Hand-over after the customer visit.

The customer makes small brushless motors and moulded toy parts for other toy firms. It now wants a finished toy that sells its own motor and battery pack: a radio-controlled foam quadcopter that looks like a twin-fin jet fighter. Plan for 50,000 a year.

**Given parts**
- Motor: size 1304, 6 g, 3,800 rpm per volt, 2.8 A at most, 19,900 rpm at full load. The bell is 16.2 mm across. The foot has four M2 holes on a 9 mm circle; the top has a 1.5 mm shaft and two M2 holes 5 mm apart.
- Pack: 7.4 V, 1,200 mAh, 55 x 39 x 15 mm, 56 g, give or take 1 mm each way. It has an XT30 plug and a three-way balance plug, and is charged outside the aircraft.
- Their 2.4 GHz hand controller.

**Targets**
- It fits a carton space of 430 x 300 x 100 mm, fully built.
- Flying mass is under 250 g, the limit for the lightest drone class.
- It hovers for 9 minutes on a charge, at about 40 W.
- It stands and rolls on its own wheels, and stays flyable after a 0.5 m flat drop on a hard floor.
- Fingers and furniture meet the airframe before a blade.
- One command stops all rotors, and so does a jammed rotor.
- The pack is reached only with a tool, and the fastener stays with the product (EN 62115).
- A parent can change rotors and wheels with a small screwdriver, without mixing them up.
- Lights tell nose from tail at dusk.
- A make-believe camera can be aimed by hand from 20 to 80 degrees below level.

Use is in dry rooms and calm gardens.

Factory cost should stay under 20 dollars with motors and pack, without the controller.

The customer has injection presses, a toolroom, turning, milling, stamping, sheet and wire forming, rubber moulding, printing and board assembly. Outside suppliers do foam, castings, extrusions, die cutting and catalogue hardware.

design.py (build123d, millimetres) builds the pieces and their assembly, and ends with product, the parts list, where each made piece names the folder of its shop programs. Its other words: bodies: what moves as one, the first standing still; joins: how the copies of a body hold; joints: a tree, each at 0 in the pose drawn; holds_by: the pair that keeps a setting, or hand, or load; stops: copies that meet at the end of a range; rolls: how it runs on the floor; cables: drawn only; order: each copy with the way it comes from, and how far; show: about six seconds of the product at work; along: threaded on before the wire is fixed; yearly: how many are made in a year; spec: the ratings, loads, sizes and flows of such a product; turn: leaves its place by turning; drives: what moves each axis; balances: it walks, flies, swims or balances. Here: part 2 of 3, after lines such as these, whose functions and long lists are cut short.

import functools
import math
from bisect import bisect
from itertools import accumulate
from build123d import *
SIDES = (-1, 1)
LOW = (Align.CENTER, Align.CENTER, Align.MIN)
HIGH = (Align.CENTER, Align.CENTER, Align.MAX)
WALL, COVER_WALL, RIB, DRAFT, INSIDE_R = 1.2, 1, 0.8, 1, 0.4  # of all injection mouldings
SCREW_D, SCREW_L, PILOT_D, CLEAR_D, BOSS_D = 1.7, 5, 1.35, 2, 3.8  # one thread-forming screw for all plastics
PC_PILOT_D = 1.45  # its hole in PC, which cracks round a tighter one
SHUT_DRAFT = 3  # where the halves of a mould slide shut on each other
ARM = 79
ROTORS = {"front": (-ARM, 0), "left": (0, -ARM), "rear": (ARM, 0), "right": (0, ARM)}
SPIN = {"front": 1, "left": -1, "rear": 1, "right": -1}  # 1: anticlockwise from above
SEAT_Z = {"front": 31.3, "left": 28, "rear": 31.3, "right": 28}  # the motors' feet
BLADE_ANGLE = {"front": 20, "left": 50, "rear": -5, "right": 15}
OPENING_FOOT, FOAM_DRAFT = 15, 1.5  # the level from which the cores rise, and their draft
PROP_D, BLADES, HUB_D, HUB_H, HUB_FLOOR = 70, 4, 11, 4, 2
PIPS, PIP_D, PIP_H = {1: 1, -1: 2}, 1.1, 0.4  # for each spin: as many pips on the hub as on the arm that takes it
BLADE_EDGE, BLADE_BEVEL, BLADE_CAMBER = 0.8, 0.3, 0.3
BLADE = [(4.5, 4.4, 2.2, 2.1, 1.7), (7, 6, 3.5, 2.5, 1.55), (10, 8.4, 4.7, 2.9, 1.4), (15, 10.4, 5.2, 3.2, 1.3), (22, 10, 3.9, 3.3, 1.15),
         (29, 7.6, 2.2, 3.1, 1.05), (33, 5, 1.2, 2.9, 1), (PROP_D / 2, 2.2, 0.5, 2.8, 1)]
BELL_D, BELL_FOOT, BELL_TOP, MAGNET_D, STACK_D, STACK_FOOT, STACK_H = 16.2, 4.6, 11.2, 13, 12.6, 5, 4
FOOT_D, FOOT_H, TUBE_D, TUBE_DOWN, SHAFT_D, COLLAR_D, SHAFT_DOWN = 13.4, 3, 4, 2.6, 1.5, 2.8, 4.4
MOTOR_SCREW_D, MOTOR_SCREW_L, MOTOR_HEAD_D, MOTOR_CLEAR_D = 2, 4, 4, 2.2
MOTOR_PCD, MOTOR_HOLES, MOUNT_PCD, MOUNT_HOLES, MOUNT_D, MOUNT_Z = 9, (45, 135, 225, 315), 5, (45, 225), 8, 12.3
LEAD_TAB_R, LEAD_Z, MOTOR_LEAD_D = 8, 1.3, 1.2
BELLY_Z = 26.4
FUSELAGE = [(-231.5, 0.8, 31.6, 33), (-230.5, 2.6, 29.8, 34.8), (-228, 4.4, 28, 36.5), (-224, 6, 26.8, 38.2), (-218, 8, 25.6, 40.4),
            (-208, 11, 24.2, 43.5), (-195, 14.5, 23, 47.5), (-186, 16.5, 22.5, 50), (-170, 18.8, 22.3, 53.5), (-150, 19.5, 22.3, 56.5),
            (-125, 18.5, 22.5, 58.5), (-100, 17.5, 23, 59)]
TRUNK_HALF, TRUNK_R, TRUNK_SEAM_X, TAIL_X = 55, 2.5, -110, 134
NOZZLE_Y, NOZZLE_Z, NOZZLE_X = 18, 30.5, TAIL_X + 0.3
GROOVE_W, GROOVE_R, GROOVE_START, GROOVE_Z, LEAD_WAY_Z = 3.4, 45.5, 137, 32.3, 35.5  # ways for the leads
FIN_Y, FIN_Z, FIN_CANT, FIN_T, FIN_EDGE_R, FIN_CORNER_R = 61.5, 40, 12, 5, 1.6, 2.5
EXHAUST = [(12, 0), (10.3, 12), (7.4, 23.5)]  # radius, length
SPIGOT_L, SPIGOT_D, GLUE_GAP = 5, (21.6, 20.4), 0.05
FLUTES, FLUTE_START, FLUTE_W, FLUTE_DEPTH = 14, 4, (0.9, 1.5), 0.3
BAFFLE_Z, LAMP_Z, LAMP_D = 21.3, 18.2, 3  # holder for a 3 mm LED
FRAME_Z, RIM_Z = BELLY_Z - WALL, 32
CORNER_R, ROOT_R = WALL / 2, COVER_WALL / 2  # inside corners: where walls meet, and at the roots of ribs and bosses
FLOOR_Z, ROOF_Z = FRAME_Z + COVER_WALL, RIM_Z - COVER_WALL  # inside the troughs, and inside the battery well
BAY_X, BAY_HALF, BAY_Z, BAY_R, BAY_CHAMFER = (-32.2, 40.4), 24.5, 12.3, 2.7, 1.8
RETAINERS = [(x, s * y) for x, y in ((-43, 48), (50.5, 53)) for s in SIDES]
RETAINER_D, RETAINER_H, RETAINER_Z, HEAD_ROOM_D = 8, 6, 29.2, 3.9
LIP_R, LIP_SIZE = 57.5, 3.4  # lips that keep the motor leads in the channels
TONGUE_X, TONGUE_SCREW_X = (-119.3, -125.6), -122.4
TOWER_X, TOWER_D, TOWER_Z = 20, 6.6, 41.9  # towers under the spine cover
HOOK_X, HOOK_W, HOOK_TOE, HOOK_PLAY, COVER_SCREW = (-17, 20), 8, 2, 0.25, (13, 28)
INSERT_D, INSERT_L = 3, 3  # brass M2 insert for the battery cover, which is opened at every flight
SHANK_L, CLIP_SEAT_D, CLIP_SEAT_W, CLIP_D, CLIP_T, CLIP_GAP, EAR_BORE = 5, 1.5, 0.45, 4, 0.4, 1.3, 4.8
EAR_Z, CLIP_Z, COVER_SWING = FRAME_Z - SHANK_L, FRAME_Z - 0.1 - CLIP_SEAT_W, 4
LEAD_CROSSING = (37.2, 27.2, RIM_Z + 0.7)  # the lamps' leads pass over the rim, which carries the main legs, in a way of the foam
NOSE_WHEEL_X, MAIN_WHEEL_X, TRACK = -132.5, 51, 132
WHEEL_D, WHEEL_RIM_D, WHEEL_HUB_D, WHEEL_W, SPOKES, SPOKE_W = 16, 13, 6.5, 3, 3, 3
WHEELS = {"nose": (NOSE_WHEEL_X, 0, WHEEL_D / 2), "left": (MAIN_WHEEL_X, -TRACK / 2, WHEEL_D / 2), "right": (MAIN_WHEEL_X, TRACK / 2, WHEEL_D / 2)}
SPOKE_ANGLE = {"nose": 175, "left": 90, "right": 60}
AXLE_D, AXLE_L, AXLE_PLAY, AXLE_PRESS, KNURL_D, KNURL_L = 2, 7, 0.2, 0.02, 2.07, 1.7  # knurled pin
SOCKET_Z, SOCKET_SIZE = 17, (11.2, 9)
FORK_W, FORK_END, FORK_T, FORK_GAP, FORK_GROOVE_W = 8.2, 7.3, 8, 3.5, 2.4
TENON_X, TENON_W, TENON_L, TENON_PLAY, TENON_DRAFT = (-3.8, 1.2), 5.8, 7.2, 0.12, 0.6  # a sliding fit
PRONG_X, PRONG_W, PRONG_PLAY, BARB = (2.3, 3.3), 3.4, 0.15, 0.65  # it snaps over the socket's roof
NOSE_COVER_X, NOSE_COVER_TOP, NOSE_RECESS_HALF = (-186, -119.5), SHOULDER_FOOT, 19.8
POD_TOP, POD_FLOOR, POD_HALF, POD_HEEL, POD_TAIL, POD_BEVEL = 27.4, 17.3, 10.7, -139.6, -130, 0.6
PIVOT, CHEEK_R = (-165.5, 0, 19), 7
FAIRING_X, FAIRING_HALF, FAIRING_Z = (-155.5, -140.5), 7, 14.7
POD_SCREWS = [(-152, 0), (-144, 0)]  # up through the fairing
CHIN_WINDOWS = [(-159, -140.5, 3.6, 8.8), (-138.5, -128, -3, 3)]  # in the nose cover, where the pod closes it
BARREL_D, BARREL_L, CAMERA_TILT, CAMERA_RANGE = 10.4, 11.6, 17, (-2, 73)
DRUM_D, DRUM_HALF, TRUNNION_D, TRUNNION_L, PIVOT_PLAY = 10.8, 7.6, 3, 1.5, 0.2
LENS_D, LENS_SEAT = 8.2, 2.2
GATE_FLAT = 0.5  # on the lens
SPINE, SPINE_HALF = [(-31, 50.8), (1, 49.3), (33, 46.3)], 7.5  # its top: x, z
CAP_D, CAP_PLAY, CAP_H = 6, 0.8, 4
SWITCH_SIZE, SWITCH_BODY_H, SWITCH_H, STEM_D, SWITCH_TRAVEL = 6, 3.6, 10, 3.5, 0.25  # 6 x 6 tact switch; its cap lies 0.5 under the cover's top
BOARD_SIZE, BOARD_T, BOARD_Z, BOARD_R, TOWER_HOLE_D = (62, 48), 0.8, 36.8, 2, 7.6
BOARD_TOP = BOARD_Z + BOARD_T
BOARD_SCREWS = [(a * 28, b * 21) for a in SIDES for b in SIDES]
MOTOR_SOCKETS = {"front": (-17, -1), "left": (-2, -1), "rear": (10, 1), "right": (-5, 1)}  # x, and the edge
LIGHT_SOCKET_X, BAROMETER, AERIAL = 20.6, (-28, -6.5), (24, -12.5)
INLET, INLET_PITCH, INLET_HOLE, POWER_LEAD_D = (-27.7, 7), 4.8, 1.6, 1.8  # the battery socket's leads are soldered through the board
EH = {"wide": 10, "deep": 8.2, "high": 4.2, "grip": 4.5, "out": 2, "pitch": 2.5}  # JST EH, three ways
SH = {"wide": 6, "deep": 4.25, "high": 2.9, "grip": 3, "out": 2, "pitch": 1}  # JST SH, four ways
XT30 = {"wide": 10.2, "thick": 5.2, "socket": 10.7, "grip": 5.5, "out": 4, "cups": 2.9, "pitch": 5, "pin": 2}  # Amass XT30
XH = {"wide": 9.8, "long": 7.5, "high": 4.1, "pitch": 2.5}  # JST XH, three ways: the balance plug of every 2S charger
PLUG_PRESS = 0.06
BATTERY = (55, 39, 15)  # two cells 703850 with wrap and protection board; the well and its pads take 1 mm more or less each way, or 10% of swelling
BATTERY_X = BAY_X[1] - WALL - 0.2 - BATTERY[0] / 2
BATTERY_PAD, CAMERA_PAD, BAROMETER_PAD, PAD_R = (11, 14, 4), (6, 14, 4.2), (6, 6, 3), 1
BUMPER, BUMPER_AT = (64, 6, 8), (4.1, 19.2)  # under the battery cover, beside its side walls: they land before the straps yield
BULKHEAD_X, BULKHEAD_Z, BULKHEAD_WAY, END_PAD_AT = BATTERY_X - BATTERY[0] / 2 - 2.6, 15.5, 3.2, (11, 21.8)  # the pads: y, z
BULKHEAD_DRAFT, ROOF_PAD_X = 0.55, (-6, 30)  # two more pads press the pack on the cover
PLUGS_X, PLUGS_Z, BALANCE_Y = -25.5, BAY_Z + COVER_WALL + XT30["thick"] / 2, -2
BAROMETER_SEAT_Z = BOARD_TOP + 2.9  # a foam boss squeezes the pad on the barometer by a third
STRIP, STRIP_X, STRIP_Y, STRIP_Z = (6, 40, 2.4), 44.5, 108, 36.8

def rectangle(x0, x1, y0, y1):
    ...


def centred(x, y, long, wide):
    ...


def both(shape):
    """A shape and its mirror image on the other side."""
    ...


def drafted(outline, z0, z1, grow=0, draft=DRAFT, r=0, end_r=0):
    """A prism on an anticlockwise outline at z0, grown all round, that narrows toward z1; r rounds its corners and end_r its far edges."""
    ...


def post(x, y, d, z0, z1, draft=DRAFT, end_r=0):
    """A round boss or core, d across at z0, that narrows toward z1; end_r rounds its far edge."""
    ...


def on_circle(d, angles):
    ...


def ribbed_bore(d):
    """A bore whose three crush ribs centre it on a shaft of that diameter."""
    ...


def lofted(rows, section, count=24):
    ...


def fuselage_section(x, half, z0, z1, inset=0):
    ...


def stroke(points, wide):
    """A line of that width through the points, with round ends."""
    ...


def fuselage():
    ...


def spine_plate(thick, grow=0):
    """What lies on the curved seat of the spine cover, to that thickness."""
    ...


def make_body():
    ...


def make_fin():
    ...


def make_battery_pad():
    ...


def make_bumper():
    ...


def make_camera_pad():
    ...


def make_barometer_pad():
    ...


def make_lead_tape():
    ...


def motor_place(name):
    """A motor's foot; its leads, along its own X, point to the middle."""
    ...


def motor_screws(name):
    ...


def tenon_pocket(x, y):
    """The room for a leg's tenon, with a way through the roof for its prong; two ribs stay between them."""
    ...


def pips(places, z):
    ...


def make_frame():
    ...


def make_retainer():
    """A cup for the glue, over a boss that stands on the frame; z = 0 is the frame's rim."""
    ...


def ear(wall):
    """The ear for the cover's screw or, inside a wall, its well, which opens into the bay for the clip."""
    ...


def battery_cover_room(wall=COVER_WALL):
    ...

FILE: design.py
def make_battery_cover():
    with BuildPart() as cover:
        add(drafted(rectangle(*BAY_X, -BAY_HALF, BAY_HALF), FRAME_Z, BAY_Z, r=BAY_R))
        chamfer(cover.edges().group_by(Axis.Z)[0], BAY_CHAMFER)
        add(ear(0))
        add(battery_cover_room(), mode=Mode.SUBTRACT)
        add(post(*COVER_SCREW, MOTOR_CLEAR_D, EAR_Z, FRAME_Z, 0), mode=Mode.SUBTRACT)
        # hooks that slide over the frame's floor
        under, top = FLOOR_Z + HOOK_PLAY, FLOOR_Z + HOOK_PLAY + WALL
        with BuildSketch(*[Plane.YZ.offset(x) for x in HOOK_X]):
            Polygon((-BAY_HALF, FRAME_Z), (COVER_WALL - BAY_HALF, FRAME_Z), (COVER_WALL - BAY_HALF - 0.05, top), (-BAY_HALF - HOOK_TOE, top),
                    (-BAY_HALF - HOOK_TOE, under + 0.3), (-BAY_HALF - HOOK_TOE / 2, under), (-BAY_HALF, under), align=None)
        extrude(amount=HOOK_W / 2, both=True)
    return cover.part


def make_spine_cover():
    with BuildPart() as cover:
        add(spine_plate(WALL))
        for s in SIDES:  # bosses that stand on the frame's towers
            root = cover.part.find_intersection_points(Axis((s * TOWER_X, 0, 0), (0, 0, 1)))[0][0].Z
            add(post(s * TOWER_X, 0, BOSS_D + 0.2, root + WALL / 2, TOWER_Z))
            add(post(s * TOWER_X, 0, PC_PILOT_D, TOWER_Z, root, 0), mode=Mode.SUBTRACT)
        add(post(0, 0, CAP_D + CAP_PLAY, TOWER_Z, SPINE[0][1], 0), mode=Mode.SUBTRACT)
    return cover.part


def make_button_cap():
    with BuildPart() as cap:
        Cylinder(CAP_D / 2, CAP_H, align=LOW)
        fillet(cap.edges().sort_by(Axis.Z)[-1], 0.6)
        Cylinder(CAP_D / 2 + 0.9, WALL, align=LOW)  # flange under the spine cover
        extrude(ribbed_bore(STEM_D), CAP_H - WALL, mode=Mode.SUBTRACT)
        Cone(STEM_D / 2 + 0.3, STEM_D / 2 - 0.1, 0.4, align=LOW, mode=Mode.SUBTRACT)
    return cap.part


def nose_shell(wall):
    """The underside of the nose, inside a wall of that thickness, with a flat for the pod."""
    hull = lofted(FUSELAGE[5:], lambda *row: fuselage_section(*row, 1.13 * wall), 16) if wall else fuselage()  # an oval's wall is thinnest on the slant
    with BuildPart() as shell:
        add(hull)
        add(drafted(rectangle(NOSE_COVER_X[0] + wall, NOSE_COVER_X[1] - wall, -30, 30), NOSE_COVER_TOP, OPENING_FOOT), mode=Mode.INTERSECT)
        add(drafted(rectangle(PIVOT[0] - CHEEK_R - 0.3 - wall, -ARM, -30, 30), OPENING_FOOT, POD_TOP + wall), mode=Mode.SUBTRACT)
    return shell.part


def make_nose_cover():
    room = nose_shell(COVER_WALL)
    with BuildPart() as cover:
        add(nose_shell(0))
        add(room.fillet(INSIDE_R, room.edges().filter_by(lambda edge: edge.center().Z < NOSE_COVER_TOP - 0.1)), mode=Mode.SUBTRACT)
        windows = [drafted(rectangle(*window), POD_TOP, POD_TOP + COVER_WALL, draft=0, r=1.5) for window in CHIN_WINDOWS]
        add([*both(windows[0]), windows[1]], mode=Mode.SUBTRACT)
        # boss for the frame's tongue, keepers over the camera's trunnions and bosses for the pod's screws
        add(post(TONGUE_SCREW_X, 0, BOSS_D + 0.2, POD_TOP, FRAME_Z + SCREW_L + 1))
        add(post(TONGUE_SCREW_X, 0, BOSS_D + 0.2, POD_TOP, BELLY_Z))
        add(post(TONGUE_SCREW_X, 0, PILOT_D, BELLY_Z, FRAME_Z + SCREW_L + 1, 0), mode=Mode.SUBTRACT)
        add(both(drafted(centred(PIVOT[0], DRUM_HALF + PIVOT_PLAY + 0.55, TRUNNION_D - 0.1, 1.1), POD_TOP, PIVOT[2] + (TRUNNION_D + PIVOT_PLAY) / 2, draft=0.6)))
        add([post(x, y, BOSS_D + 0.2, POD_TOP, POD_TOP + SCREW_L) for x, y in POD_SCREWS])
        add([post(x, y, PILOT_D, POD_TOP, POD_TOP + SCREW_L, 0) for x, y in POD_SCREWS], mode=Mode.SUBTRACT)
    return cover.part


def pod_shell(wall):
    """The pod with its round cheeks and its fairing, inside a wall of that thickness."""
    x, _, z = PIVOT
    with BuildPart() as shell:
        with BuildSketch(Plane.XZ):
            slant = wall * math.sqrt(2)
            Polygon((x - CHEEK_R + wall, z), (x, POD_FLOOR + wall), (POD_HEEL - slant + wall, POD_FLOOR + wall), (POD_TAIL - slant, POD_TOP), (x - CHEEK_R + wall - 0.15, POD_TOP), align=None)
            with Locations((x, z)):
                Circle(CHEEK_R - wall)
        extrude(amount=POD_HALF + 1, both=True)
        add(drafted(rectangle(x - 20, -ARM, wall - POD_HALF, POD_HALF - wall), POD_TOP, 0), mode=Mode.INTERSECT)
        rims = shell.faces().filter_by(lambda face: abs(face.normal_at().Y) > 0.9).edges().filter_by(lambda edge: edge.center().Z < POD_TOP - 0.1)
        if wall == WALL:
            fillet(rims, INSIDE_R)
        elif not wall:
            chamfer(rims, POD_BEVEL)
        add(drafted(rectangle(*FAIRING_X, -FAIRING_HALF, FAIRING_HALF), POD_FLOOR + wall, FAIRING_Z + wall, -wall, 10, r=2.2 - wall, end_r=INSIDE_R))
    return shell.part


def camera_slot():
    x = PIVOT[0]
    return drafted(rectangle(x - CHEEK_R - 3, x + BARREL_D / 2 + 0.62, -BARREL_D / 2 - 1, BARREL_D / 2 + 1), POD_TOP, PIVOT[2] - CHEEK_R - 1, draft=SHUT_DRAFT)


def nose_socket(wall):
    """The block for the nose leg or, inside a wall, its hollow above the tenon."""
    plan = centred(NOSE_WHEEL_X + 0.4, 0, SOCKET_SIZE[0] + 0.6, SOCKET_SIZE[1])
    return drafted(plan, POD_TOP, SOCKET_Z + TENON_L + wall, -wall, r=0.5) if wall else drafted(plan, POD_TOP, SOCKET_Z, r=1)


def pod_wells():
    return [post(x, y, HEAD_ROOM_D, FAIRING_Z, POD_TOP - WALL) for x, y in POD_SCREWS]


def make_nose_pod():
    x, _, z = PIVOT
    with BuildPart() as pod:
        add(pod_shell(0))
        add(pod_shell(WALL), mode=Mode.SUBTRACT)
        add(camera_slot(), mode=Mode.SUBTRACT)
        # socket for the nose leg
        add(nose_socket(0))
        add(tenon_pocket(NOSE_WHEEL_X, 0), mode=Mode.SUBTRACT)
        add(nose_socket(WALL), mode=Mode.SUBTRACT)
        # cradles for the trunnions and wells for the screws
        seat = (TRUNNION_D + PIVOT_PLAY) / 2
        for dx, top in ((-seat - WALL / 2 - 0.05, POD_TOP), (0, z), (seat + WALL / 2 + 0.05, POD_TOP)):
            rib = drafted(rectangle(x + dx - WALL / 2 - 0.05, x + dx + WALL / 2 + 0.05, DRUM_HALF + PIVOT_PLAY - 0.05, POD_HALF - 0.5), z - CHEEK_R, top, draft=0.5)
            add(both(rib & pod_shell(WALL / 2)))
        with BuildSketch(Plane.XZ):
            Polygon((x - seat, z), (x + seat, z), (x + seat + 0.15, POD_TOP), (x - seat - 0.15, POD_TOP), align=None)
            with Locations((x, z)):
                Circle(seat)
        slot = extrude(amount=POD_HALF, both=True, mode=Mode.PRIVATE)
        add(slot & pod_shell(WALL), mode=Mode.SUBTRACT)
        add([post(a, b, HEAD_ROOM_D + 2 * COVER_WALL, FAIRING_Z + WALL / 2, POD_TOP) for a, b in POD_SCREWS])
        add(pod_wells(), mode=Mode.SUBTRACT)
        add([post(a, b, CLEAR_D, POD_TOP, POD_TOP - WALL, 0) for a, b in POD_SCREWS], mode=Mode.SUBTRACT)
    return pod.part


def lens_bore():
    """The barrel's hollow, with the seat for the lens."""
    with BuildPart() as bore:
        add(post(0, 0, LENS_D + 2 * GLUE_GAP + 0.08, 0, LENS_SEAT))
        add(post(0, 0, LENS_D - 1.2, LENS_SEAT, BARREL_L - DRUM_D / 2 - 0.2))
        fillet(bore.edges().group_by(Axis.Z)[-1], INSIDE_R)
    return bore.part.rotate(Axis.Y, 90).translate((-BARREL_L, 0, 0))


def make_camera_head():
    """A drum about Y with the barrel along -X."""
    with BuildPart() as head:
        with BuildSketch(Plane.XY):
            Polygon((0, 0), (DRUM_D / 2, 0), (DRUM_D / 2 - 0.15, DRUM_HALF), (0, DRUM_HALF), align=None)
        revolve(axis=Axis.Y)
        mirror(about=Plane.XZ)
        with BuildSketch(Plane.YZ):
            Circle(BARREL_D / 2)
        extrude(amount=-BARREL_L)
        chamfer(head.edges().sort_by(Axis.X)[0], 0.3)
        with BuildSketch(Plane.XY) as coring:  # coring from both ends, round the trunnions
            Polygon((TRUNNION_D / 2 + 0.15, WALL / 2), (DRUM_D / 2 - WALL - 0.25, WALL / 2), (DRUM_D / 2 - WALL - 0.1, DRUM_HALF), (TRUNNION_D / 2, DRUM_HALF), align=None)
            fillet(coring.vertices().group_by(Axis.Y)[0], INSIDE_R)
            mirror(about=Plane.XZ)
        revolve(axis=Axis.Y, mode=Mode.SUBTRACT)
        with BuildSketch(Plane.XZ):  # a cross of ribs that carries the trunnions
            with PolarLocations(0, 2, 0, 180):
                Rectangle(DRUM_D - WALL, WALL)
        extrude(amount=DRUM_HALF - 0.3, both=True, taper=0.5)
        with BuildSketch(Plane.XZ.offset(DRUM_HALF), Plane.XZ.offset(-DRUM_HALF - TRUNNION_L)):
            Circle(TRUNNION_D / 2)
        extrude(amount=TRUNNION_L)
        add(lens_bore(), mode=Mode.SUBTRACT)
    return head.part


def make_lens():
    with BuildPart() as lens:
        with BuildSketch(Plane.XZ):
            with BuildLine():
                Polyline((0, WALL + 0.7), (0, 0), (LENS_D / 2, 0), (LENS_D / 2, WALL))
                TangentArc((0, WALL + 0.7), (LENS_D / 2, WALL), tangent=(1, 0))
            make_face()
        revolve()
        split(bisect_by=Plane.YZ.offset(LENS_D / 2 - GATE_FLAT), keep=Keep.BOTTOM)
    return lens.part


def exhaust_cone(inset):
    with BuildPart() as cone:
        with BuildSketch(Plane.XZ):
            with BuildLine():
                side = ThreePointArc(*[(r - inset, z) for r, z in EXHAUST])
                Polyline(side @ 1, (0, EXHAUST[-1][1]), (0, 0), side @ 0)
            make_face()
        revolve()
    return cone.part


def make_exhaust():
    (_, middle), (lip, length) = EXHAUST[1:]
    with BuildPart() as flutes:
        with BuildSketch(Plane.YZ):
            Polygon((-FLUTE_W[0] / 2, FLUTE_START), (FLUTE_W[0] / 2, FLUTE_START), (FLUTE_W[1] / 2, length), (-FLUTE_W[1] / 2, length), align=None)
        extrude(amount=EXHAUST[0][0])
        add(exhaust_cone(FLUTE_DEPTH), mode=Mode.SUBTRACT)
    with BuildPart() as nozzle:
        add(exhaust_cone(0))
        with PolarLocations(0, FLUTES, 180 / FLUTES):
            add(flutes.part, mode=Mode.SUBTRACT)
        with BuildSketch(Plane.XZ) as hollow:  # the seat on the spigot, the hollow, and the collar for the lamp
            Polygon((0, 0), (SPIGOT_D[0] / 2, 0), (SPIGOT_D[1] / 2, SPIGOT_L), (EXHAUST[1][0] - 1.35, middle), (lip - 0.5, BAFFLE_Z), (LAMP_D / 2 + WALL + 0.1, BAFFLE_Z),
                    (LAMP_D / 2 + WALL, LAMP_Z + 1), (LAMP_D / 2 + GLUE_GAP, LAMP_Z + 1), (LAMP_D / 2 + GLUE_GAP, BAFFLE_Z + WALL),
                    (lip - 1.1, BAFFLE_Z + WALL), (lip - 1, length), (0, length), align=None)
            fillet(hollow.vertices().filter_by(lambda v: v.X > LAMP_D / 2 + RIB and LAMP_Z + 2 < v.Y < length), INSIDE_R)
        revolve(mode=Mode.SUBTRACT)
    return nozzle.part


# ---------------------------------------------------------------- landing gear

def fork_gap():
    """The room for the wheel between the cheeks, open downward."""
    top, low = WHEEL_D / 2 + 0.5, -FORK_END / 2 - 1
    with BuildPart() as gap:
        with BuildSketch(Plane.YZ) as front:
            Polygon((-FORK_GAP / 2 - 0.13, low), (FORK_GAP / 2 + 0.13, low), (FORK_GAP / 2, top), (-FORK_GAP / 2, top), align=None)
            fillet(front.vertices().group_by(Axis.Y)[-1], INSIDE_R)
        extrude(amount=FORK_W, both=True)
    return gap.part


def make_leg():
    """A fork about its axle, under a tenon and a barbed prong."""
    shoulder, (inner, outer) = SOCKET_Z - WHEEL_D / 2, PRONG_X
    ledge = shoulder + TENON_L + WALL + 0.2
    with BuildPart() as leg:
        with BuildSketch(Plane.XZ):
            Polygon((-FORK_END / 2, 0), (FORK_END / 2, 0), (FORK_W / 2, shoulder), (-FORK_W / 2, shoulder), align=None)
            Circle(FORK_END / 2)
        extrude(amount=FORK_T / 2, both=True)
        add(drafted(rectangle(*TENON_X, -TENON_W / 2, TENON_W / 2), shoulder, shoulder + TENON_L - 0.4, -TENON_PLAY / 2, TENON_DRAFT, CORNER_R))
        chamfer(leg.edges().group_by(Axis.Z)[-1], 0.4)
        with BuildSketch(Plane.XZ) as prong:
            Polygon((TENON_X[1] - 0.2, shoulder), (outer, shoulder), (outer, ledge), (outer + BARB, ledge), (outer + BARB, ledge + 0.3), (outer - 0.1, ledge + 1.5), (inner, ledge + 1.5),
                    (inner, shoulder + 0.7), (TENON_X[1] - 0.2, shoulder + 0.7), align=None)
            fillet(prong.vertices().group_by(Axis.Y)[1].sort_by(Axis.X)[-1], INSIDE_R)
        extrude(amount=PRONG_W / 2, both=True)
        add(fork_gap(), mode=Mode.SUBTRACT)
        for s in SIDES:
            with BuildSketch(Plane.XZ.offset(s * FORK_T / 2)):
                add(stroke([(0, 0), (0, shoulder - 1.8)], FORK_GROOVE_W))
            extrude(amount=-s * (FORK_T - AXLE_L) / 2, mode=Mode.SUBTRACT)
            with BuildSketch(Plane.XZ.offset(s * WALL / 2)):  # coring
                with Locations((sum(TENON_X) / 2, shoulder + TENON_L / 2)):
                    RectangleRounded(TENON_X[1] - TENON_X[0] - 2.8, TENON_L - 3.4, 0.6)
            extrude(amount=s * FORK_T / 2, mode=Mode.SUBTRACT)
            fillet(leg.faces().filter_by(Axis.Y).filter_by_position(Axis.Y, -s * WALL / 2 - 0.1, -s * WALL / 2 + 0.1).edges(), INSIDE_R)
        Cylinder((AXLE_D - AXLE_PRESS) / 2, FORK_T, rotation=(90, 0, 0), mode=Mode.SUBTRACT)
    return leg.part


def make_wheel():
    bore, web = (AXLE_D + AXLE_PLAY) / 2, WALL + 0.2
    with BuildPart() as wheel:
        with BuildSketch(Plane.XZ) as section:
            for inner, outer, wide in ((bore, bore + WALL, WHEEL_W), (bore, WHEEL_D / 2, web), (WHEEL_RIM_D / 2, WHEEL_D / 2, WHEEL_W - 0.4)):
                with Locations(((inner + outer) / 2, 0)):
                    Rectangle(outer - inner, wide)
            fillet(section.vertices().group_by(Axis.X)[-1], 0.8)
            fillet(section.vertices().filter_by(lambda v: math.isclose(abs(v.Y), web / 2)), INSIDE_R)
        revolve()
        with BuildSketch() as windows:
            Circle(WHEEL_RIM_D / 2 + 0.05)
            Circle(WHEEL_HUB_D / 2, mode=Mode.SUBTRACT)
            with PolarLocations(WHEEL_D / 4, SPOKES):
                Rectangle(WHEEL_D / 2, SPOKE_W, mode=Mode.SUBTRACT)
            fillet(windows.vertices(), INSIDE_R)
        extrude(amount=WHEEL_W, both=True, mode=Mode.SUBTRACT)
    return wheel.part


# ---------------------------------------------------------------- rotors

def blade_line(r, wide, rise, z, lift, bow):
    """Three points across a blade, from the trailing to the leading edge."""
    return [(r, -wide / 2, z - rise / 2 + lift), (r, 0, z + lift + bow), (r, wide / 2, z + rise / 2 + lift)]


def blade_section(r, wide, rise, z, thick):
    """A cambered section with bevelled edges."""
    bow, inner = BLADE_CAMBER * wide / 10, 1 - 2 * BLADE_BEVEL / wide
    back, face = (Edge.make_spline(blade_line(r, inner * wide, inner * rise, z, s * BLADE_EDGE / 2, bow + s * (thick - BLADE_EDGE) / 2), parameters=[0, 1, 2]) for s in (1, -1))
    tail, _, nose = blade_line(r, wide, rise, z, 0, bow)
    return Wire([back, *Wire.make_polygon([back @ 1, nose, face @ 1], close=False).edges(), face, *Wire.make_polygon([face @ 0, tail, back @ 0], close=False).edges()])


@functools.cache
def plain_propeller():
    blade = lofted(BLADE, blade_section, 14)
    with BuildPart() as propeller:
        add(post(0, 0, HUB_D, 0, HUB_H))
        with PolarLocations(0, BLADES):
            add(blade)
        with BuildSketch(Plane.XY.offset(HUB_H)):  # T-mount, with the screws' heads sunk
            SlotCenterToCenter(MOUNT_PCD, MOTOR_HEAD_D + 0.3, MOUNT_HOLES[0])
        extrude(amount=HUB_FLOOR - HUB_H, mode=Mode.SUBTRACT)
        with Locations(*on_circle(MOUNT_PCD, MOUNT_HOLES)):
            Hole(MOTOR_CLEAR_D / 2)
        extrude(ribbed_bore(SHAFT_D), HUB_FLOOR, mode=Mode.SUBTRACT)
    return propeller.part


def marked(blank, spin):
    with BuildPart() as propeller:
        add(blank)
        add(pips(on_circle(HUB_D - 3.4, [a + 90 for a in MOUNT_HOLES[:PIPS[spin]]]), HUB_H))
    return propeller.part


def make_propeller_ccw():
    return marked(plain_propeller(), 1)


def make_propeller_cw():
    """The other hand, mirrored across the line of its screws."""
    return marked(plain_propeller().mirror(Plane.XZ.rotated((0, 0, MOUNT_HOLES[0]))), -1)


def make_motor_stator():
    with BuildPart() as stator:
        Cylinder(FOOT_D / 2, FOOT_H, align=LOW)
        with Locations((LEAD_TAB_R - 1, 0, LEAD_Z)):
            Box(2, 4, 1.6)
        with Locations((0, 0, -TUBE_DOWN)):
            Cylinder(TUBE_D / 2, TUBE_DOWN + STACK_FOOT + STACK_H + 0.6, align=LOW)
        with BuildSketch(Plane.XY.offset(STACK_FOOT)):  # nine teeth
            Circle(STACK_D / 2)
            with PolarLocations(STACK_D / 2 - 1.5, 9, 20):
                Rectangle(3.6, 0.7, mode=Mode.SUBTRACT)
        extrude(amount=STACK_H)
        with BuildSketch(Plane.XY.offset(STACK_FOOT - 0.8)):  # their coils
            with PolarLocations(STACK_D / 2 - 1.9, 9):
                RectangleRounded(2.4, 1.6, 0.5)
        extrude(amount=STACK_H + 1.6)
        with Locations(*on_circle(MOTOR_PCD, MOTOR_HOLES)):
            Cylinder(MOTOR_SCREW_D / 2, FOOT_H, align=LOW, mode=Mode.SUBTRACT)
        Hole(SHAFT_D / 2 + 0.02)
    return stator.part


def make_motor_bell():
    tube_top, shaft_top = STACK_FOOT + STACK_H + 0.6, MOUNT_Z + HUB_FLOOR - 0.1
    with BuildPart() as bell:
        with BuildSketch(Plane.XZ):
            Polygon((0, -SHAFT_DOWN), (COLLAR_D / 2, -SHAFT_DOWN), (COLLAR_D / 2, -TUBE_DOWN - 0.05), (SHAFT_D / 2, -TUBE_DOWN - 0.05), (SHAFT_D / 2, tube_top + 0.05),
                    (TUBE_D / 2, tube_top + 0.05), (TUBE_D / 2, BELL_TOP - 1), (MAGNET_D / 2, BELL_TOP - 1), (MAGNET_D / 2, BELL_FOOT), (BELL_D / 2, BELL_FOOT),
                    (BELL_D / 2, BELL_TOP - 0.6), (BELL_D / 2 - 0.6, BELL_TOP), (MOUNT_D / 2, BELL_TOP), (MOUNT_D / 2, MOUNT_Z), (SHAFT_D / 2, MOUNT_Z),
                    (SHAFT_D / 2, shaft_top - 0.2), (SHAFT_D / 2 - 0.2, shaft_top), (0, shaft_top), align=None)
        revolve()
        with PolarLocations((MAGNET_D + MOUNT_D) / 4, 6):  # cooling holes
            Hole(1)
        with Locations(*on_circle(MOUNT_PCD, MOUNT_HOLES)):
            Hole(MOTOR_SCREW_D / 2)
    return bell.part


# ---------------------------------------------------------------- electrics

def make_flight_board():
    with BuildPart() as board:
        with BuildSketch():
            RectangleRounded(*BOARD_SIZE, BOARD_R)
            with Locations(*BOARD_SCREWS):
                Circle(CLEAR_D / 2, mode=Mode.SUBTRACT)
            with GridLocations(2 * TOWER_X, 0, 2, 1):
                Circle(TOWER_HOLE_D / 2, mode=Mode.SUBTRACT)
            with Locations(INLET), GridLocations(0, INLET_PITCH, 1, 2):
                Circle(INLET_HOLE / 2, mode=Mode.SUBTRACT)
        extrude(amount=BOARD_T)
    return board.part


def plug_nose(kind, grip=0):
    """The keyed part of a plug that its socket holds; the mouth lies at y = 0 and faces +Y."""
    with BuildPart() as nose:
        with BuildSketch(Plane.XZ):
            with Locations((0, kind["high"] / 2)):
                Rectangle(kind["wide"] - 1 + grip, kind["high"] - 1)
            with Locations((0, kind["high"] - 0.5)):
                Rectangle(kind["pitch"], 1)
        extrude(amount=kind["grip"])
    return nose.part


def side_socket(kind):
    with BuildPart() as socket:
        Box(kind["wide"], kind["deep"], kind["high"], align=(Align.CENTER, Align.MAX, Align.MIN))
        add(plug_nose(kind), mode=Mode.SUBTRACT)
    return socket.part


def side_plug(kind):
    with BuildPart() as plug:
        add(plug_nose(kind, PLUG_PRESS))
        with Locations((0, kind["out"] / 2, kind["high"] / 2)):
            Box(kind["wide"], kind["out"], kind["high"] - 0.3)
    return plug.part


def make_motor_socket():
    return side_socket(EH)


def make_motor_plug():
    return side_plug(EH)


def make_light_socket():
    return side_socket(SH)


def make_light_plug():
    return side_plug(SH)


def battery_plug_face(inset):
    """The XT30's outline, with two corners cut at its minus end, toward -Y."""
    with BuildSketch() as face:
        Rectangle(XT30["thick"] - 2 * inset, XT30["wide"] - 2 * inset)
        chamfer(face.vertices().group_by(Axis.Y)[0], 1.3 - inset / 2)
    return face.sketch


def battery_poles(z):
    return Locations(*[(0, s * XT30["pitch"] / 2, z) for s in SIDES])


def make_battery_socket():
    """It hangs on two leads from the board, and comes out of the bay to be gripped."""
    floor = XT30["grip"] - XT30["socket"]
    with BuildPart() as socket:
        extrude(battery_plug_face(0), XT30["socket"], dir=(0, 0, -1))
        extrude(Plane.XY.offset(floor) * battery_plug_face(0.6), XT30["grip"], dir=(0, 0, -1), mode=Mode.SUBTRACT)
        with battery_poles(floor):
            Cylinder(XT30["pin"] / 2, XT30["grip"] - 1, align=HIGH)
        with battery_poles(0):
            Cylinder(1.2, XT30["cups"], align=LOW)
    return socket.part


def make_battery_plug():
    floor = XT30["grip"] - XT30["socket"]
    with BuildPart() as plug:
        extrude(Plane.XY.offset(floor) * battery_plug_face(0.65), XT30["grip"], dir=(0, 0, -1))
        extrude(Plane.XY.offset(-XT30["socket"]) * battery_plug_face(0), XT30["out"], dir=(0, 0, -1))
        with battery_poles(-XT30["socket"] - XT30["out"]):
            Cylinder(1.2, XT30["cups"], align=HIGH)
        with battery_poles(floor):
            Cylinder((XT30["pin"] - PLUG_PRESS / 3) / 2, XT30["grip"], align=HIGH, mode=Mode.SUBTRACT)
    return plug.part


def make_balance_plug():
    """Its leads enter at y = 0; two ribs key it in the charger."""
    with BuildPart() as plug:
        Box(XH["wide"] - 1.2, XH["long"], XH["high"], align=(Align.CENTER, Align.MAX, Align.MIN))
        Box(XH["wide"], 1, XH["high"], align=(Align.CENTER, Align.MAX, Align.MIN))
        with Locations(*[(s * XH["pitch"], 0, XH["high"]) for s in SIDES]):
            Box(0.8, XH["long"], 0.7, align=(Align.CENTER, Align.MAX, Align.MIN))
        with BuildSketch(Plane.XZ.offset(XH["long"])):
            with Locations((0, XH["high"] / 2)), GridLocations(XH["pitch"], 0, 3, 1):
                Rectangle(1, 1)
        extrude(amount=-5, mode=Mode.SUBTRACT)
    return plug.part


def make_switch_body():
    with BuildPart() as body:
        Box(SWITCH_SIZE, SWITCH_SIZE, SWITCH_BODY_H, align=LOW)
        with Locations((0, 0, 1.5)):
            Cylinder(STEM_D / 2 + 0.6, 1 + SWITCH_TRAVEL, align=LOW, mode=Mode.SUBTRACT)
            Cylinder(STEM_D / 2 + 0.05, SWITCH_BODY_H, align=LOW, mode=Mode.SUBTRACT)
    return body.part


def make_switch_stem():
    foot = 1.5 + SWITCH_TRAVEL
    with BuildPart() as stem:
        with Locations((0, 0, foot)):
            Cylinder(STEM_D / 2 + 0.55, 1, align=LOW)
            Cylinder(STEM_D / 2, SWITCH_H - foot, align=LOW)
    return stem.part


def make_battery():
    with BuildPart() as pack:
        Box(*BATTERY, align=LOW)
        fillet(pack.edges(), 2)
    return pack.part


def make_light_strip():
    with BuildPart() as strip:
        Box(STRIP[0], STRIP[1], STRIP[2] - 0.8, align=HIGH)
        with GridLocations(0, STRIP[1] / 4, 1, 4):
            Box(2.8, 3.5, STRIP[2], align=HIGH)
    return strip.part


def make_exhaust_lamp():
    with BuildPart() as lamp:
        Cylinder(LAMP_D / 2, 5.2, align=LOW)
        fillet(lamp.edges().sort_by(Axis.Z)[-1], LAMP_D / 2 - 0.05)
        Cylinder(1.9, 1, align=LOW)
        Box(3, 0.5, 4, align=HIGH)
    return lamp.part


def pan_screw(d, long, head_d, head_h, tip):
    with BuildPart() as screw:
        with BuildSketch(Plane.XZ):
            Polygon((0, -long), (tip[0] / 2, -long), (d / 2, tip[1] - long), (d / 2, 0), (head_d / 2, 0), (head_d / 2, 0.55 * head_h), (0.33 * head_d, head_h), (0, head_h), align=None)
        revolve()
        with Locations((0, 0, head_h)):
            with PolarLocations(0, 2, 0, 180):
                Box(0.55 * head_d, 0.4, 0.55 * head_h, align=HIGH, mode=Mode.SUBTRACT)
    return screw.part


def make_screw():
    return pan_screw(SCREW_D, SCREW_L, 3.2, 1.4, (0.3, 1.36))


def make_motor_screw():
    return pan_screw(MOTOR_SCREW_D, MOTOR_SCREW_L, MOTOR_HEAD_D, 1.6, (1.5, 0.24))


def make_cover_screw():
    with BuildPart() as screw:
        add(pan_screw(MOTOR_SCREW_D, SHANK_L + INSERT_L, MOTOR_HEAD_D, 1.6, (1.5, 0.24)))
        with Locations((0, 0, EAR_Z - CLIP_Z)):
            Cylinder(MOTOR_SCREW_D, CLIP_SEAT_W, align=HIGH, mode=Mode.SUBTRACT)
            Cylinder(CLIP_SEAT_D / 2, CLIP_SEAT_W, align=HIGH)
    return screw.part


def make_screw_clip():
    with BuildPart() as clip:
        with BuildSketch():
            Circle(CLIP_D / 2)
            Circle(CLIP_SEAT_D / 2, mode=Mode.SUBTRACT)
            Rectangle(CLIP_D, CLIP_GAP, align=(Align.MIN, Align.CENTER), mode=Mode.SUBTRACT)
        extrude(amount=CLIP_T)
    return clip.part


def make_insert():
    with BuildPart() as insert:
        Cylinder(INSERT_D / 2, INSERT_L, align=HIGH)
        Hole(MOTOR_SCREW_D / 2)
    return insert.part

def make_axle():
    with BuildPart() as pin:
        Cylinder(AXLE_D / 2, AXLE_L, align=LOW)
        chamfer(pin.edges().sort_by(Axis.Z)[0], 0.2)
        with BuildSketch(Plane.XY.offset(AXLE_L)):  # the knurl's crests, as far as they stay sunk in the cheek
            with PolarLocations(KNURL_D / 2 - 0.15, 12):
                RegularPolygon(0.15, 4)
        extrude(amount=-KNURL_L)
    return pin.part


# ---------------------------------------------------------------- places

UPWARD = Rot(180, 0, 0)  # a screw that is driven from below
CAMERA_PLACE = Location(PIVOT, (0, -CAMERA_TILT, 0))
PLUGS_HALF = (XT30["socket"] + XT30["out"]) / 2  # the mated pair lies across the bay, minus end forward
PLUGS_PLACE = Location(Plane((PLUGS_X, -PLUGS_HALF, PLUGS_Z), x_dir=(0, 0, 1), z_dir=(0, -1, 0))) * Rot(0, 0, 180)
BALANCE_Z = PLUGS_Z + XT30["thick"] / 2


def rotor_place(name, above=0):
    return Location((*ROTORS[name], SEAT_Z[name] + above), (0, 0, BLADE_ANGLE[name]))


def edge_place(x, side):
    """A socket at the board's long edge, with its mouth outward."""
    return Location((x, side * BOARD_SIZE[1] / 2, BOARD_TOP), (0, 0, 90 - 90 * side))


def end_pad_place(side):
    """On the bulkhead's drafted rear face."""
    y, z = END_PAD_AT
    return Location((BULKHEAD_X, side * y, ROOF_Z), (0, 90 + BULKHEAD_DRAFT, 0)) * Pos(ROOF_Z - z)


def exhaust_place(side):
    return Location((NOZZLE_X, side * NOZZLE_Y, NOZZLE_Z), (0, 90, 0))


# ---------------------------------------------------------------- leads

def lead(d, colour, way):
    return {"d": d, "finish": f"{colour} plastic", "through": [["airframe", list(point), list(heading)] for point, heading in way]}


def leads(d, colours, way):
    """Wires side by side along a way of (point, heading, spacing); a spacing is a level gap, or the step from wire to wire."""
    wires, across = [[] for _ in colours], None
    for point, heading, spacing in way:
        if heading[0] or heading[1]:
            side = Vector(-heading[1], heading[0], 0).normalized()
            across = side if across is None or side.dot(across) > 0 else -side
        step = Vector(spacing) if isinstance(spacing, tuple) else across * spacing
        for k, wire in enumerate(wires):
            wire.append((Vector(point) + step * (k - (len(colours) - 1) / 2), heading))
    return [lead(d, colour, wire) for colour, wire in zip(colours, wires)]


def motor_leads(name):
    """From the stator along its channel, under the lip, to the plug at the board's edge; red, black and white are the phases A, B and C."""
    (u, v), (x, side), lie = (c / ARM for c in ROTORS[name]), MOTOR_SOCKETS[name], BELLY_Z + 2.4
    mouth, high, inward = BOARD_SIZE[1] / 2 + EH["out"], BOARD_TOP + EH["high"] / 2, (-u, -v, 0)
    flat = MOTOR_LEAD_D + 0.05
    way = [((u * (ARM - LEAD_TAB_R), v * (ARM - LEAD_TAB_R), SEAT_Z[name] + LEAD_Z), inward, flat), ((u * (LIP_R + 3), v * (LIP_R + 3), lie), inward, flat),
           ((u * (LIP_R - 3), v * (LIP_R - 3), lie), inward, flat)]
    if u:  # over the roof of the battery well, under the board, and up in a loop
        wall, roof, low = abs(BAY_X[u > 0]), RIM_Z + 1.1, RIM_Z - 1.6
        way += [((u * (wall + 1.5), 0, roof + 0.3), inward, flat), ((u * (wall - 5), side * 3.5, roof), (-u, side, 0), 1.4),
                (((u * (wall - 5) + x) / 2, side * 9.5, roof), (x - u * (wall - 5), side * 9, 0), 1.5), ((x, side * (mouth - 6), roof), (0, side, 0), 1.7),
                ((x, side * (mouth + 0.3), low), (0, side, 0), 1.8), ((x, side * (mouth + 4.9), (low + high) / 2), (0, 0, 1), 2.1), ((x, side * (mouth + 0.3), high), (0, -side, 0), EH["pitch"])]
    else:  # half a twist, and up between the crests of the arm
        way += [((0, v * (mouth + 20.5), lie + 0.3), inward, (0, 0, 2)), ((0, v * (mouth + 12), lie), inward, (-side * flat, 0, 0)),
                ((x * 0.1, v * (mouth + 6.4), (lie + high) / 2), (x / 16, -v * 0.2, 1), (-side * 1.35, 0, 0))]
    return leads(MOTOR_LEAD_D, ("red", "black", "white"), [*way, ((x, side * mouth, high), (0, -side, 0), (-side * EH["pitch"], 0, 0))])


def light_leads(s):
    """From one plug, through a service loop over the motor plugs, to the wing's strip and to the exhaust's lamp on that side."""
    x, mouth, high, lie = LIGHT_SOCKET_X, BOARD_SIZE[1] / 2 + SH["out"], BOARD_TOP + SH["high"] / 2, GROOVE_Z - 1.6
    out, back, end, z, pitch = mouth + 3, mouth + 6.3, -25, high + 2.2, 0.65  # the loop's two lanes and its end: 100 mm of slack
    lane, turned = (0, s * pitch, 0), (0, -s * pitch, 0)
    # both plugs have the strip on pins 1 and 2 and the lamp on 3 and 4, so the right ribbon leaves its plug with half a twist
    ribbon = [((x, s * mouth, high), (0, s, 0), (-s * SH["pitch"], 0, 0)), ((x - 4.4, s * (out + 0.5), high + 1), (-1, 0, 0.4), lane if s < 0 else (0, 0, pitch)), ((x - 11, s * out, z), (-1, 0, 0), lane),
              ((end, s * out, z), (-1, 0, 0), lane), ((end - 3.7, s * (out + 3.7), z), (0, s, 0), (pitch, 0, 0)), ((end, s * (out + 7.4), z), (1, 0, 0), turned),
              ((end + 13, s * back, z), (1, 0, 0), turned), ((x - 11, s * back, z), (1, 0, 0), turned), ((x + 1, s * back, high - 0.8), (1, 0, -0.45), turned)]

    def loop(pair):
        return [(Vector(point) + pair * Vector(step), heading, step) for point, heading, step in ribbon]

    wing_way = [*loop(-1), ((29.7, s * 33.4, STRIP_Z - 1.1), (1, s, -0.2), (0.46, -s * 0.46, 0)), ((32.4, s * 39, STRIP_Z - 1.1), (4, s * 9, 0), (0.6, -s * 0.27, 0)),
                ((STRIP_X - 1.8, s * 62, STRIP_Z - 1), (4, s * 9, 0), (0.6, -s * 0.27, 0)),
                ((STRIP_X, s * 69, STRIP_Z - 0.8), (0, s, 0), (0.7, 0, 0)), ((STRIP_X, s * (STRIP_Y - STRIP[1] / 2), STRIP_Z - 0.8), (0, s, 0), (1.2, 0, 0))]
    round_opening = [((ARM + GROOVE_R * math.cos(a), s * GROOVE_R * math.sin(a), lie), (math.sin(a), -s * math.cos(a), 0), (-pitch * math.cos(a), -s * pitch * math.sin(a), 0))
                     for a in map(math.radians, range(135, 30, -20))]
    rim_x, rim_y, over = LEAD_CROSSING
    tail_way = [*loop(1), ((x + 7, s * (back - 3), high - 4), (1, -s * 0.6, -0.8), turned),
                ((rim_x - 4, s * (rim_y - 0.8), over), (1, 0, 0), turned), ((rim_x + 2, s * (rim_y + 0.4), over), (1, s * 0.3, 0), turned), *round_opening,
                ((TAIL_X - 9, s * NOZZLE_Y, NOZZLE_Z), (1, 0, 0), turned), ((NOZZLE_X + SPIGOT_L, s * NOZZLE_Y, NOZZLE_Z), (1, 0, 0), turned),
                ((NOZZLE_X + LAMP_Z - 4, s * NOZZLE_Y, NOZZLE_Z), (1, 0, 0), (0, -s * 2.5, 0))]
    return leads(0.6, ("red", "black"), wing_way) + leads(0.6, ("red", "black"), tail_way)


def power_leads(s, colour):
    """One pole, 1 for plus: from the board down through the roof and round into the socket, and from the plug round into the pack."""
    cup_x, cup_y, bend = PLUGS_X + s * XT30["pitch"] / 2, PLUGS_HALF + XT30["cups"], 3.5 * POWER_LEAD_D
    (x, y), top = (INLET[0], INLET[1] + s * INLET_PITCH / 2), PLUGS_Z + 2 * bend
    lie, lane = top - s, PLUGS_X + 1.4 + s
    inlet = [((x, y, BOARD_Z), (0, 0, -1)), ((x, y, lie + bend), (0, 0, -1)), ((x, y - bend, lie), (0, -1, 0)), (((x + cup_x) / 2, -cup_y, top + 0.2 - s * 0.7), (s / 6 + 1 / 6, -1, 0)),
             ((cup_x, -cup_y - bend, PLUGS_Z + bend), (0, 0, -1)), ((cup_x, -cup_y, PLUGS_Z), (0, 1, 0))]
    pack = [((cup_x, cup_y, PLUGS_Z), (0, 1, 0)), (((cup_x + lane) / 2, cup_y + bend, PLUGS_Z + bend), ((lane - cup_x) / 9, 0, 1)), ((lane, cup_y, top), (0, -1, -0.1)),
            ((lane, bend + 1, top - 0.8), (0, -1, -0.3)), ((lane + bend + 1 - s, s, top - 2), (1, 0, 0)), ((BATTERY_X - BATTERY[0] / 2, s, top - 2), (1, 0, 0))]
    return [lead(POWER_LEAD_D, colour, way) for way in (inlet, pack)]


def balance_leads():
    """Minus, the tap between the cells, and plus: from the pack through the bulkhead, round a loop and into the balance plug."""
    z, upright, bend = BALANCE_Z + XH["high"] / 2, (0, 0, 1.1), 3.6
    aft, fore, turn = PLUGS_X + bend - 0.4, PLUGS_X - bend - 0.4, BALANCE_Y + 12
    way = [((BATTERY_X - BATTERY[0] / 2, 0, z), (-1, 0, 0), upright), ((aft + bend, 0, z), (-1, 0, 0), upright), ((aft, bend, z), (0, 1, 0), upright), ((aft, turn, z), (0, 1, 0), upright),
           ((aft - bend, turn + bend, z), (-1, 0, 0), upright), ((fore, turn, z), (0, -1, 0), upright), ((PLUGS_X, BALANCE_Y, z), (0, -1, 0), (XH["pitch"], 0, 0))]
    return leads(1, ("black", "blue", "red"), way)


def aerial():
    """A quarter wave of wire, 31 mm, that lies in the frame's left strap."""
    x, y = AERIAL
    return lead(0.6, "white", [((x, y, BOARD_Z), (0, 0, -1)), ((x, y - 3.5, RIM_Z + 1.2), (0, -1, 0)), ((x + 0.5, -24, RIM_Z + 0.3), (0.3, -1, -0.2)), ((34.5, -37, RIM_Z - 1.5), (5, -9, 0))])


if __name__ == "__main__":
    fin, exhaust, leg, wheel, axle = make_fin(), make_exhaust(), make_leg(), make_wheel(), make_axle()
    stator, bell, ccw, cw = make_motor_stator(), make_motor_bell(), make_propeller_ccw(), make_propeller_cw()
    motor_socket, motor_plug, light_socket, light_plug = make_motor_socket(), make_motor_plug(), make_light_socket(), make_light_plug()
    screw, motor_screw, strip, lamp = make_screw(), make_motor_screw(), make_light_strip(), make_exhaust_lamp()
    retainer, tape, battery_pad, bumper = make_retainer(), make_lead_tape(), make_battery_pad(), make_bumper()
    assembly = Compound(children=[
        Location() * make_frame(),  # Frame-1
        Location() * make_body(),  # Body-1
        *[Location((x, y, RIM_Z)) * retainer for x, y in RETAINERS],  # Retainer
        *[Location((ARM, s * GROOVE_R, BELLY_Z)) * tape for s in SIDES],  # Lead tape
        *[Location((0, s * FIN_Y, FIN_Z), (-s * FIN_CANT, 0, 0)) * fin for s in SIDES],  # Fin
        *[exhaust_place(s) * exhaust for s in SIDES],  # Exhaust
        Location() * make_spine_cover(),  # Spine cover-1
        Location() * make_battery_cover(),  # Battery cover-1
        Location() * make_nose_cover(),  # Nose cover-1
        Location() * make_nose_pod(),  # Nose pod-1
        CAMERA_PLACE * make_camera_head(),  # Camera head-1
        CAMERA_PLACE * Location((LENS_SEAT - BARREL_L, 0, 0), (0, -90, 0)) * make_lens(),  # Lens-1
        Location((PIVOT[0], 0, POD_TOP - CAMERA_PAD[2])) * make_camera_pad(),  # Camera pad-1
        *[Location(at) * leg for at in WHEELS.values()],  # Leg
        *[Location(at, (90, 0, SPOKE_ANGLE[name])) * wheel for name, at in WHEELS.items()],  # Wheel
        *[Location((x, y + AXLE_L / 2, z), (90, 0, 0)) * axle for x, y, z in WHEELS.values()],  # Axle
        *[motor_place(name) * stator for name in ROTORS],  # Motor stator
        *[rotor_place(name) * bell for name in ROTORS],  # Motor bell
        *[rotor_place(name, MOUNT_Z) * ccw for name in ROTORS if SPIN[name] > 0],  # Propeller CCW
        *[rotor_place(name, MOUNT_Z) * cw for name in ROTORS if SPIN[name] < 0],  # Propeller CW
        *[at * UPWARD * motor_screw for name in ROTORS for at in motor_screws(name)],  # Motor screw
        *[rotor_place(name, MOUNT_Z + HUB_FLOOR) * Pos(x, y) * motor_screw for name in ROTORS for x, y in on_circle(MOUNT_PCD, MOUNT_HOLES)],  # Motor screw
        Location((0, 0, BOARD_Z)) * make_flight_board(),  # Flight board-1
        *[edge_place(*at) * motor_socket for at in MOTOR_SOCKETS.values()],  # Motor socket
        *[edge_place(*at) * motor_plug for at in MOTOR_SOCKETS.values()],  # Motor plug
        *[edge_place(LIGHT_SOCKET_X, s) * light_socket for s in SIDES],  # Light socket
        *[edge_place(LIGHT_SOCKET_X, s) * light_plug for s in SIDES],  # Light plug
        PLUGS_PLACE * make_battery_socket(),  # Battery socket-1
        PLUGS_PLACE * make_battery_plug(),  # Battery plug-1
        Location((PLUGS_X, BALANCE_Y, BALANCE_Z)) * make_balance_plug(),  # Balance plug-1
        Location((0, 0, BOARD_TOP)) * make_switch_body(),  # Switch body-1
        Location((0, 0, BOARD_TOP)) * make_switch_stem(),  # Switch stem-1
        Location((0, 0, BOARD_TOP + SWITCH_H + WALL - CAP_H)) * make_button_cap(),  # Button cap-1
        Location((*BAROMETER, BAROMETER_SEAT_Z - BAROMETER_PAD[2])) * make_barometer_pad(),  # Barometer pad-1
        Location((BATTERY_X, 0, BAY_Z + COVER_WALL)) * make_battery(),  # Battery-1
        *[Location((x, 0, ROOF_Z - BATTERY_PAD[2])) * battery_pad for x in ROOF_PAD_X],  # Battery pad
        *[end_pad_place(s) * battery_pad for s in SIDES],  # Battery pad
        *[Location((BUMPER_AT[0], s * BUMPER_AT[1], BAY_Z - BUMPER[2])) * bumper for s in SIDES],  # Bumper
        *[Location((STRIP_X, s * STRIP_Y, STRIP_Z)) * strip for s in SIDES],  # Light strip
        *[exhaust_place(s) * Location((0, 0, LAMP_Z), (0, 0, 90)) * lamp for s in SIDES],  # Exhaust lamp
        *[Location((x, y, BOARD_TOP)) * screw for x, y in BOARD_SCREWS],  # Screw
        *[Location((x, y, POD_TOP - WALL)) * UPWARD * screw for x, y in POD_SCREWS],  # Screw
        Location((TONGUE_SCREW_X, 0, FRAME_Z)) * UPWARD * screw,  # Screw-7
        *[Location((s * TOWER_X, 0, TOWER_Z - WALL)) * UPWARD * screw for s in SIDES],  # Screw
        *[Location((x, y, RETAINER_Z - WALL)) * UPWARD * screw for x, y in RETAINERS],  # Screw
        Location((*COVER_SCREW, FRAME_Z)) * UPWARD * make_insert(),  # Insert-1
        Location((*COVER_SCREW, EAR_Z)) * UPWARD * make_cover_screw(),  # Cover screw-1
        Location((*COVER_SCREW, CLIP_Z), (0, 0, 90)) * make_screw_clip(),  # Screw clip-1
    ])


def copies(name, first, last=None):
    """Name-1 to Name-n, or a run from the first number to the last."""
    return [f"{name}-{k}" for k in (range(first, last + 1) if last else range(1, first + 1))]


def made(name, material, finish):
    return {name: {"folder": name.lower().replace(" ", "_"), "material": material, "finish": finish}}


def tapped(points, z0, z1):
    return [{"male": False, "d": MOTOR_SCREW_D, "pitch": 0.4, "from": [*at, z0], "to": [*at, z1]} for at in points]


def put(names, way, travel):
    return {"put": [names] if isinstance(names, str) else names, "from": way, "travel": travel}


UP, DOWN, AFT = [0, 0, 1], [0, 0, -1], [1, 0, 0]
BLACK, FOAM = "#232326 plastic", "#2b2b30 foam"
MOTOR = "brushless outrunner motor 1304, 3800 KV, 7.4 V, 2.8 A, 20 W, T-mount"
SWITCH = f"tact switch 6 x 6 x {SWITCH_H}, 2.6 N, 12 V 50 mA"
PROPELLERS = {"front": "Propeller CCW-1", "left": "Propeller CW-1", "rear": "Propeller CCW-2", "right": "Propeller CW-2"}
RPM, RATED_TORQUE, PEAK_TORQUE = 19900, 0.0045, 0.0065

product = {
    "name": "RC foam jet fighter quadcopter drone, toy",
    "yearly": 50000,
    "balances": True,
    "pieces": {
        **made("Body", "foam", FOAM),
        **made("Fin", "foam", FOAM),
        **{k: v for name in ("Frame", "Retainer", "Battery cover", "Nose cover", "Nose pod", "Camera head", "Exhaust", "Leg", "Wheel", "Button cap", "Propeller CCW", "Propeller CW")
           for k, v in made(name, "ABS", BLACK).items()},
        **made("Spine cover", "PC", "clear"),
        **made("Lens", "PC", "clear"),
        **made("Battery pad", "foam", "dark grey foam"),
        **made("Bumper", "foam", "dark grey foam"),
        **made("Camera pad", "foam", "dark grey foam"),
        **made("Barometer pad", "foam", "dark grey foam"),
        **made("Flight board", "FR4", "green"),
        "Motor stator": {"bought": MOTOR, "material": "steel", "finish": "copper", "grams": 3.5, "threads": tapped(on_circle(MOTOR_PCD, MOTOR_HOLES), 0, FOOT_H)},
        "Motor bell": {"bought": MOTOR, "material": "steel", "finish": "blackened steel", "grams": 2.5,
                       "threads": tapped(on_circle(MOUNT_PCD, MOUNT_HOLES), MOUNT_Z, BELL_TOP - 1)},
        # the pack's own protection board reads its thermistor and guards each cell
        "Battery": {"bought": "LiPo battery 2S 7.4 V 1200 mAh 15C (1.2 Ah, 8.9 Wh) with protection and thermistor", "finish": "blue plastic", "grams": 56},
        "Battery socket": {"bought": "Amass XT30U-M cable socket, 2 ways, 15 A", "material": "PA6", "finish": "yellow plastic", "grams": 1},
        "Battery plug": {"bought": "Amass XT30U-F plug, 2 ways, 15 A", "material": "PA6", "finish": "yellow plastic", "grams": 1},
        "Balance plug": {"bought": "JST XHP-3 plug, 3 ways, 3 A", "material": "PA6", "finish": "white plastic", "grams": 0.3},
        "Motor socket": {"bought": "JST S3B-EH header, 3 ways, 3 A", "material": "PA6", "finish": "white plastic", "grams": 0.3},
        "Motor plug": {"bought": "JST EHR-3 plug, 3 ways, 3 A", "material": "PA6", "finish": "white plastic", "grams": 0.2},
        "Light socket": {"bought": "JST SM04B-SRSS header, 4 ways, 1 A", "material": "PA6", "finish": "white plastic", "grams": 0.1},
        "Light plug": {"bought": "JST SHR-04V plug, 4 ways, 1 A", "material": "PA6", "finish": "white plastic", "grams": 0.05},
        "Switch body": {"bought": SWITCH, "material": "PA6", "finish": "black plastic", "grams": 0.25},
        "Switch stem": {"bought": SWITCH, "material": "PA6", "finish": "black plastic", "grams": 0.1},
        "Light strip": {"bought": "LED strip, blue, self-adhesive, 7.4 V 40 mA 0.3 W", "finish": "#5a78ff plastic", "grams": 0.5},
        "Exhaust lamp": {"bought": "LED 3", "finish": "#ff7ad0 plastic"},
        "Lead tape": {"bought": "self-adhesive cloth tape, 10 mm wide", "finish": "black cloth", "grams": 0.05},
        "Axle": {"bought": f"knurled pin {AXLE_D} x {AXLE_L}", "material": "stainless steel 303", "finish": "stainless steel"},
        "Screw": {"bought": f"TAPPING {SCREW_D}x{SCREW_L}"},
        "Motor screw": {"bought": f"ISO7045 M{MOTOR_SCREW_D}x{MOTOR_SCREW_L}"},  # locked by a nylon patch on the thread
        "Cover screw": {"bought": f"captive pan head screw M{MOTOR_SCREW_D} x {SHANK_L + INSERT_L} with clip groove", "material": "steel", "finish": "zinc steel",
                        "threads": [{"male": True, "d": MOTOR_SCREW_D, "pitch": 0.4, "from": [0, 0, -SHANK_L], "to": [0, 0, -SHANK_L - INSERT_L]}]},
        "Screw clip": {"bought": f"DIN6799 {CLIP_SEAT_D}"},
        "Insert": {"bought": f"INSERT M{MOTOR_SCREW_D}x{INSERT_L}"},
    },
    "bodies": {
        "airframe": ["Frame-1", "Body-1"],
        **{f"{name} rotor": [f"Motor bell-{k}", PROPELLERS[name], *copies("Motor screw", 7 + 2 * k, 8 + 2 * k)] for k, name in enumerate(ROTORS, 1)},
        **{f"{name} wheel": [f"Wheel-{k}"] for k, name in enumerate(WHEELS, 1)},
        "camera": ["Camera head-1", "Lens-1"],
        "button": ["Switch stem-1", "Button cap-1"],
    },
    "joins": [
        # pads, strips and tapes stick by their own adhesive
        *[["Body-1", other, "glue"] for other in ("Nose cover-1", "Barometer pad-1", *copies("Retainer", 4), *copies("Fin", 2), *copies("Exhaust", 2),
                                                  *copies("Light strip", 2), *copies("Lead tape", 2))],
        *[[f"Exhaust lamp-{k}", f"Exhaust-{k}", "glue"] for k in (1, 2)],
        ["Lens-1", "Camera head-1", "glue"], ["Camera pad-1", "Nose cover-1", "glue"], *[[pad, "Frame-1", "glue"] for pad in copies("Battery pad", 4)],
        *[[bumper, "Battery cover-1", "glue"] for bumper in copies("Bumper", 2)],
        # a tenon carries each leg, and a square barb, shut in its socket, keeps it
        ["Leg-1", "Nose pod-1", "snap"], ["Leg-2", "Frame-1", "snap"], ["Leg-3", "Frame-1", "snap"],
        *[[f"Axle-{k}", f"Leg-{k}", "press"] for k in (1, 2, 3)],
        ["Button cap-1", "Switch stem-1", "press"],
        ["Insert-1", "Frame-1", "press"],  # its knurl is melted in
        *[[part, "Flight board-1", "solder"] for part in (*copies("Motor socket", 4), *copies("Light socket", 2), "Switch body-1")],
        # the plugs hold by detents and sprung contacts, and pull out by hand
        *[[f"{kind} plug-{k}", f"{kind} socket-{k}", "press"] for kind, count in (("Motor", 4), ("Light", 2), ("Battery", 1)) for k in range(1, count + 1)],
        # on their leads, the battery's plugs lie in the bay ahead of the bulkhead
        ["Battery socket-1", "Battery cover-1", "rests"], ["Balance plug-1", "Battery socket-1", "rests"],
    ],
    "joints": [
        *[{"name": f"{name} rotor", "type": "hinge", "on": "airframe", "moves": f"{name} rotor", "at": [*at, SEAT_Z[name]], "axis": [0, 0, SPIN[name]]} for name, at in ROTORS.items()],
        *[{"name": f"{name} wheel", "type": "hinge", "on": "airframe", "moves": f"{name} wheel", "at": list(at), "axis": [0, -1, 0]} for name, at in WHEELS.items()],
        {"name": "camera tilt", "type": "hinge", "on": "airframe", "moves": "camera", "at": list(PIVOT), "axis": [0, -1, 0], "range": list(CAMERA_RANGE),
         "holds_by": ["Camera pad-1", "Camera head-1"]},
        {"name": "power button", "type": "slide", "on": "airframe", "moves": "button", "at": [0, 0, BOARD_TOP], "axis": DOWN, "range": [0, SWITCH_TRAVEL],
         "holds_by": ["Switch body-1", "Switch stem-1"]},
    ],
    "stops": [
        {"joint": "camera tilt", "at": CAMERA_RANGE[0], "between": ["Camera head-1", "Nose cover-1"]},
        {"joint": "camera tilt", "at": CAMERA_RANGE[1], "between": ["Camera head-1", "Nose pod-1"]},
        *[{"joint": "power button", "at": at, "between": ["Switch stem-1", "Switch body-1"]} for at in (0, SWITCH_TRAVEL)],
    ],
    "drives": [{"joint": f"{name} rotor", "by": [f"Motor stator-{k}", f"Motor bell-{k}"], "rated": RATED_TORQUE, "peak": PEAK_TORQUE, "speed": 6 * RPM}
               for k, name in enumerate(ROTORS, 1)],
    "rolls": {"along": [-1, 0, 0], "wheels": [[f"{name} wheel", f"Wheel-{k}"] for k, name in enumerate(WHEELS, 1)]},
    # Rails
    #   VBAT  7.4 V (6.4 to 8.4), 5.5 A in a hover and 11 A at most: the pack, by two 20 AWG leads, the XT30, two more leads and the 15 A fuse F1, to the main switch Q1
    #         the pack is charged out of the aircraft, at 0.5 A, through its balance plug: minus, the tap between the cells, and plus
    #   VM    7.4 V behind Q1, which the power button turns on and the controller holds: the four drivers and the lights
    #   +3V3  3.3 V, 25 mA, from the regulator on VM: controller and radio, inertial sensor, barometer
    # Loads
    #   front, left, rear and right motor, 2.8 A at most each: drivers U5 to U8, sockets J2 to J5, three 24 AWG leads each
    #     the wing drivers have DIR high and turn their motors clockwise, the other two have it low; each driver is set up over a data line of its own,
    #     and a stalled rotor pulls the common fault line, on which the controller turns all four off
    #   blue strip, 40 mA, and pink lamp, 15 mA, of each side: switches Q3 and Q4, sockets J6 and J7, two leads each
    #     both sockets have one pin-out (1 strip plus, 2 strip minus, 3 lamp plus, 4 lamp minus), so either plug may go in either
    #   white lights, inertial sensor, barometer and power button are on the board; the aerial is soldered to it at one end, and free at the other
    #   no brakes, encoders or stop button: the stop is a radio command that turns all drivers off
    "cables": [*[wire for name in ROTORS for wire in motor_leads(name)], *light_leads(-1), *light_leads(1),
               *power_leads(1, "red"), *power_leads(-1, "black"), *balance_leads(), aerial()],
    "order": [
        {"put": ["Frame-1"]},
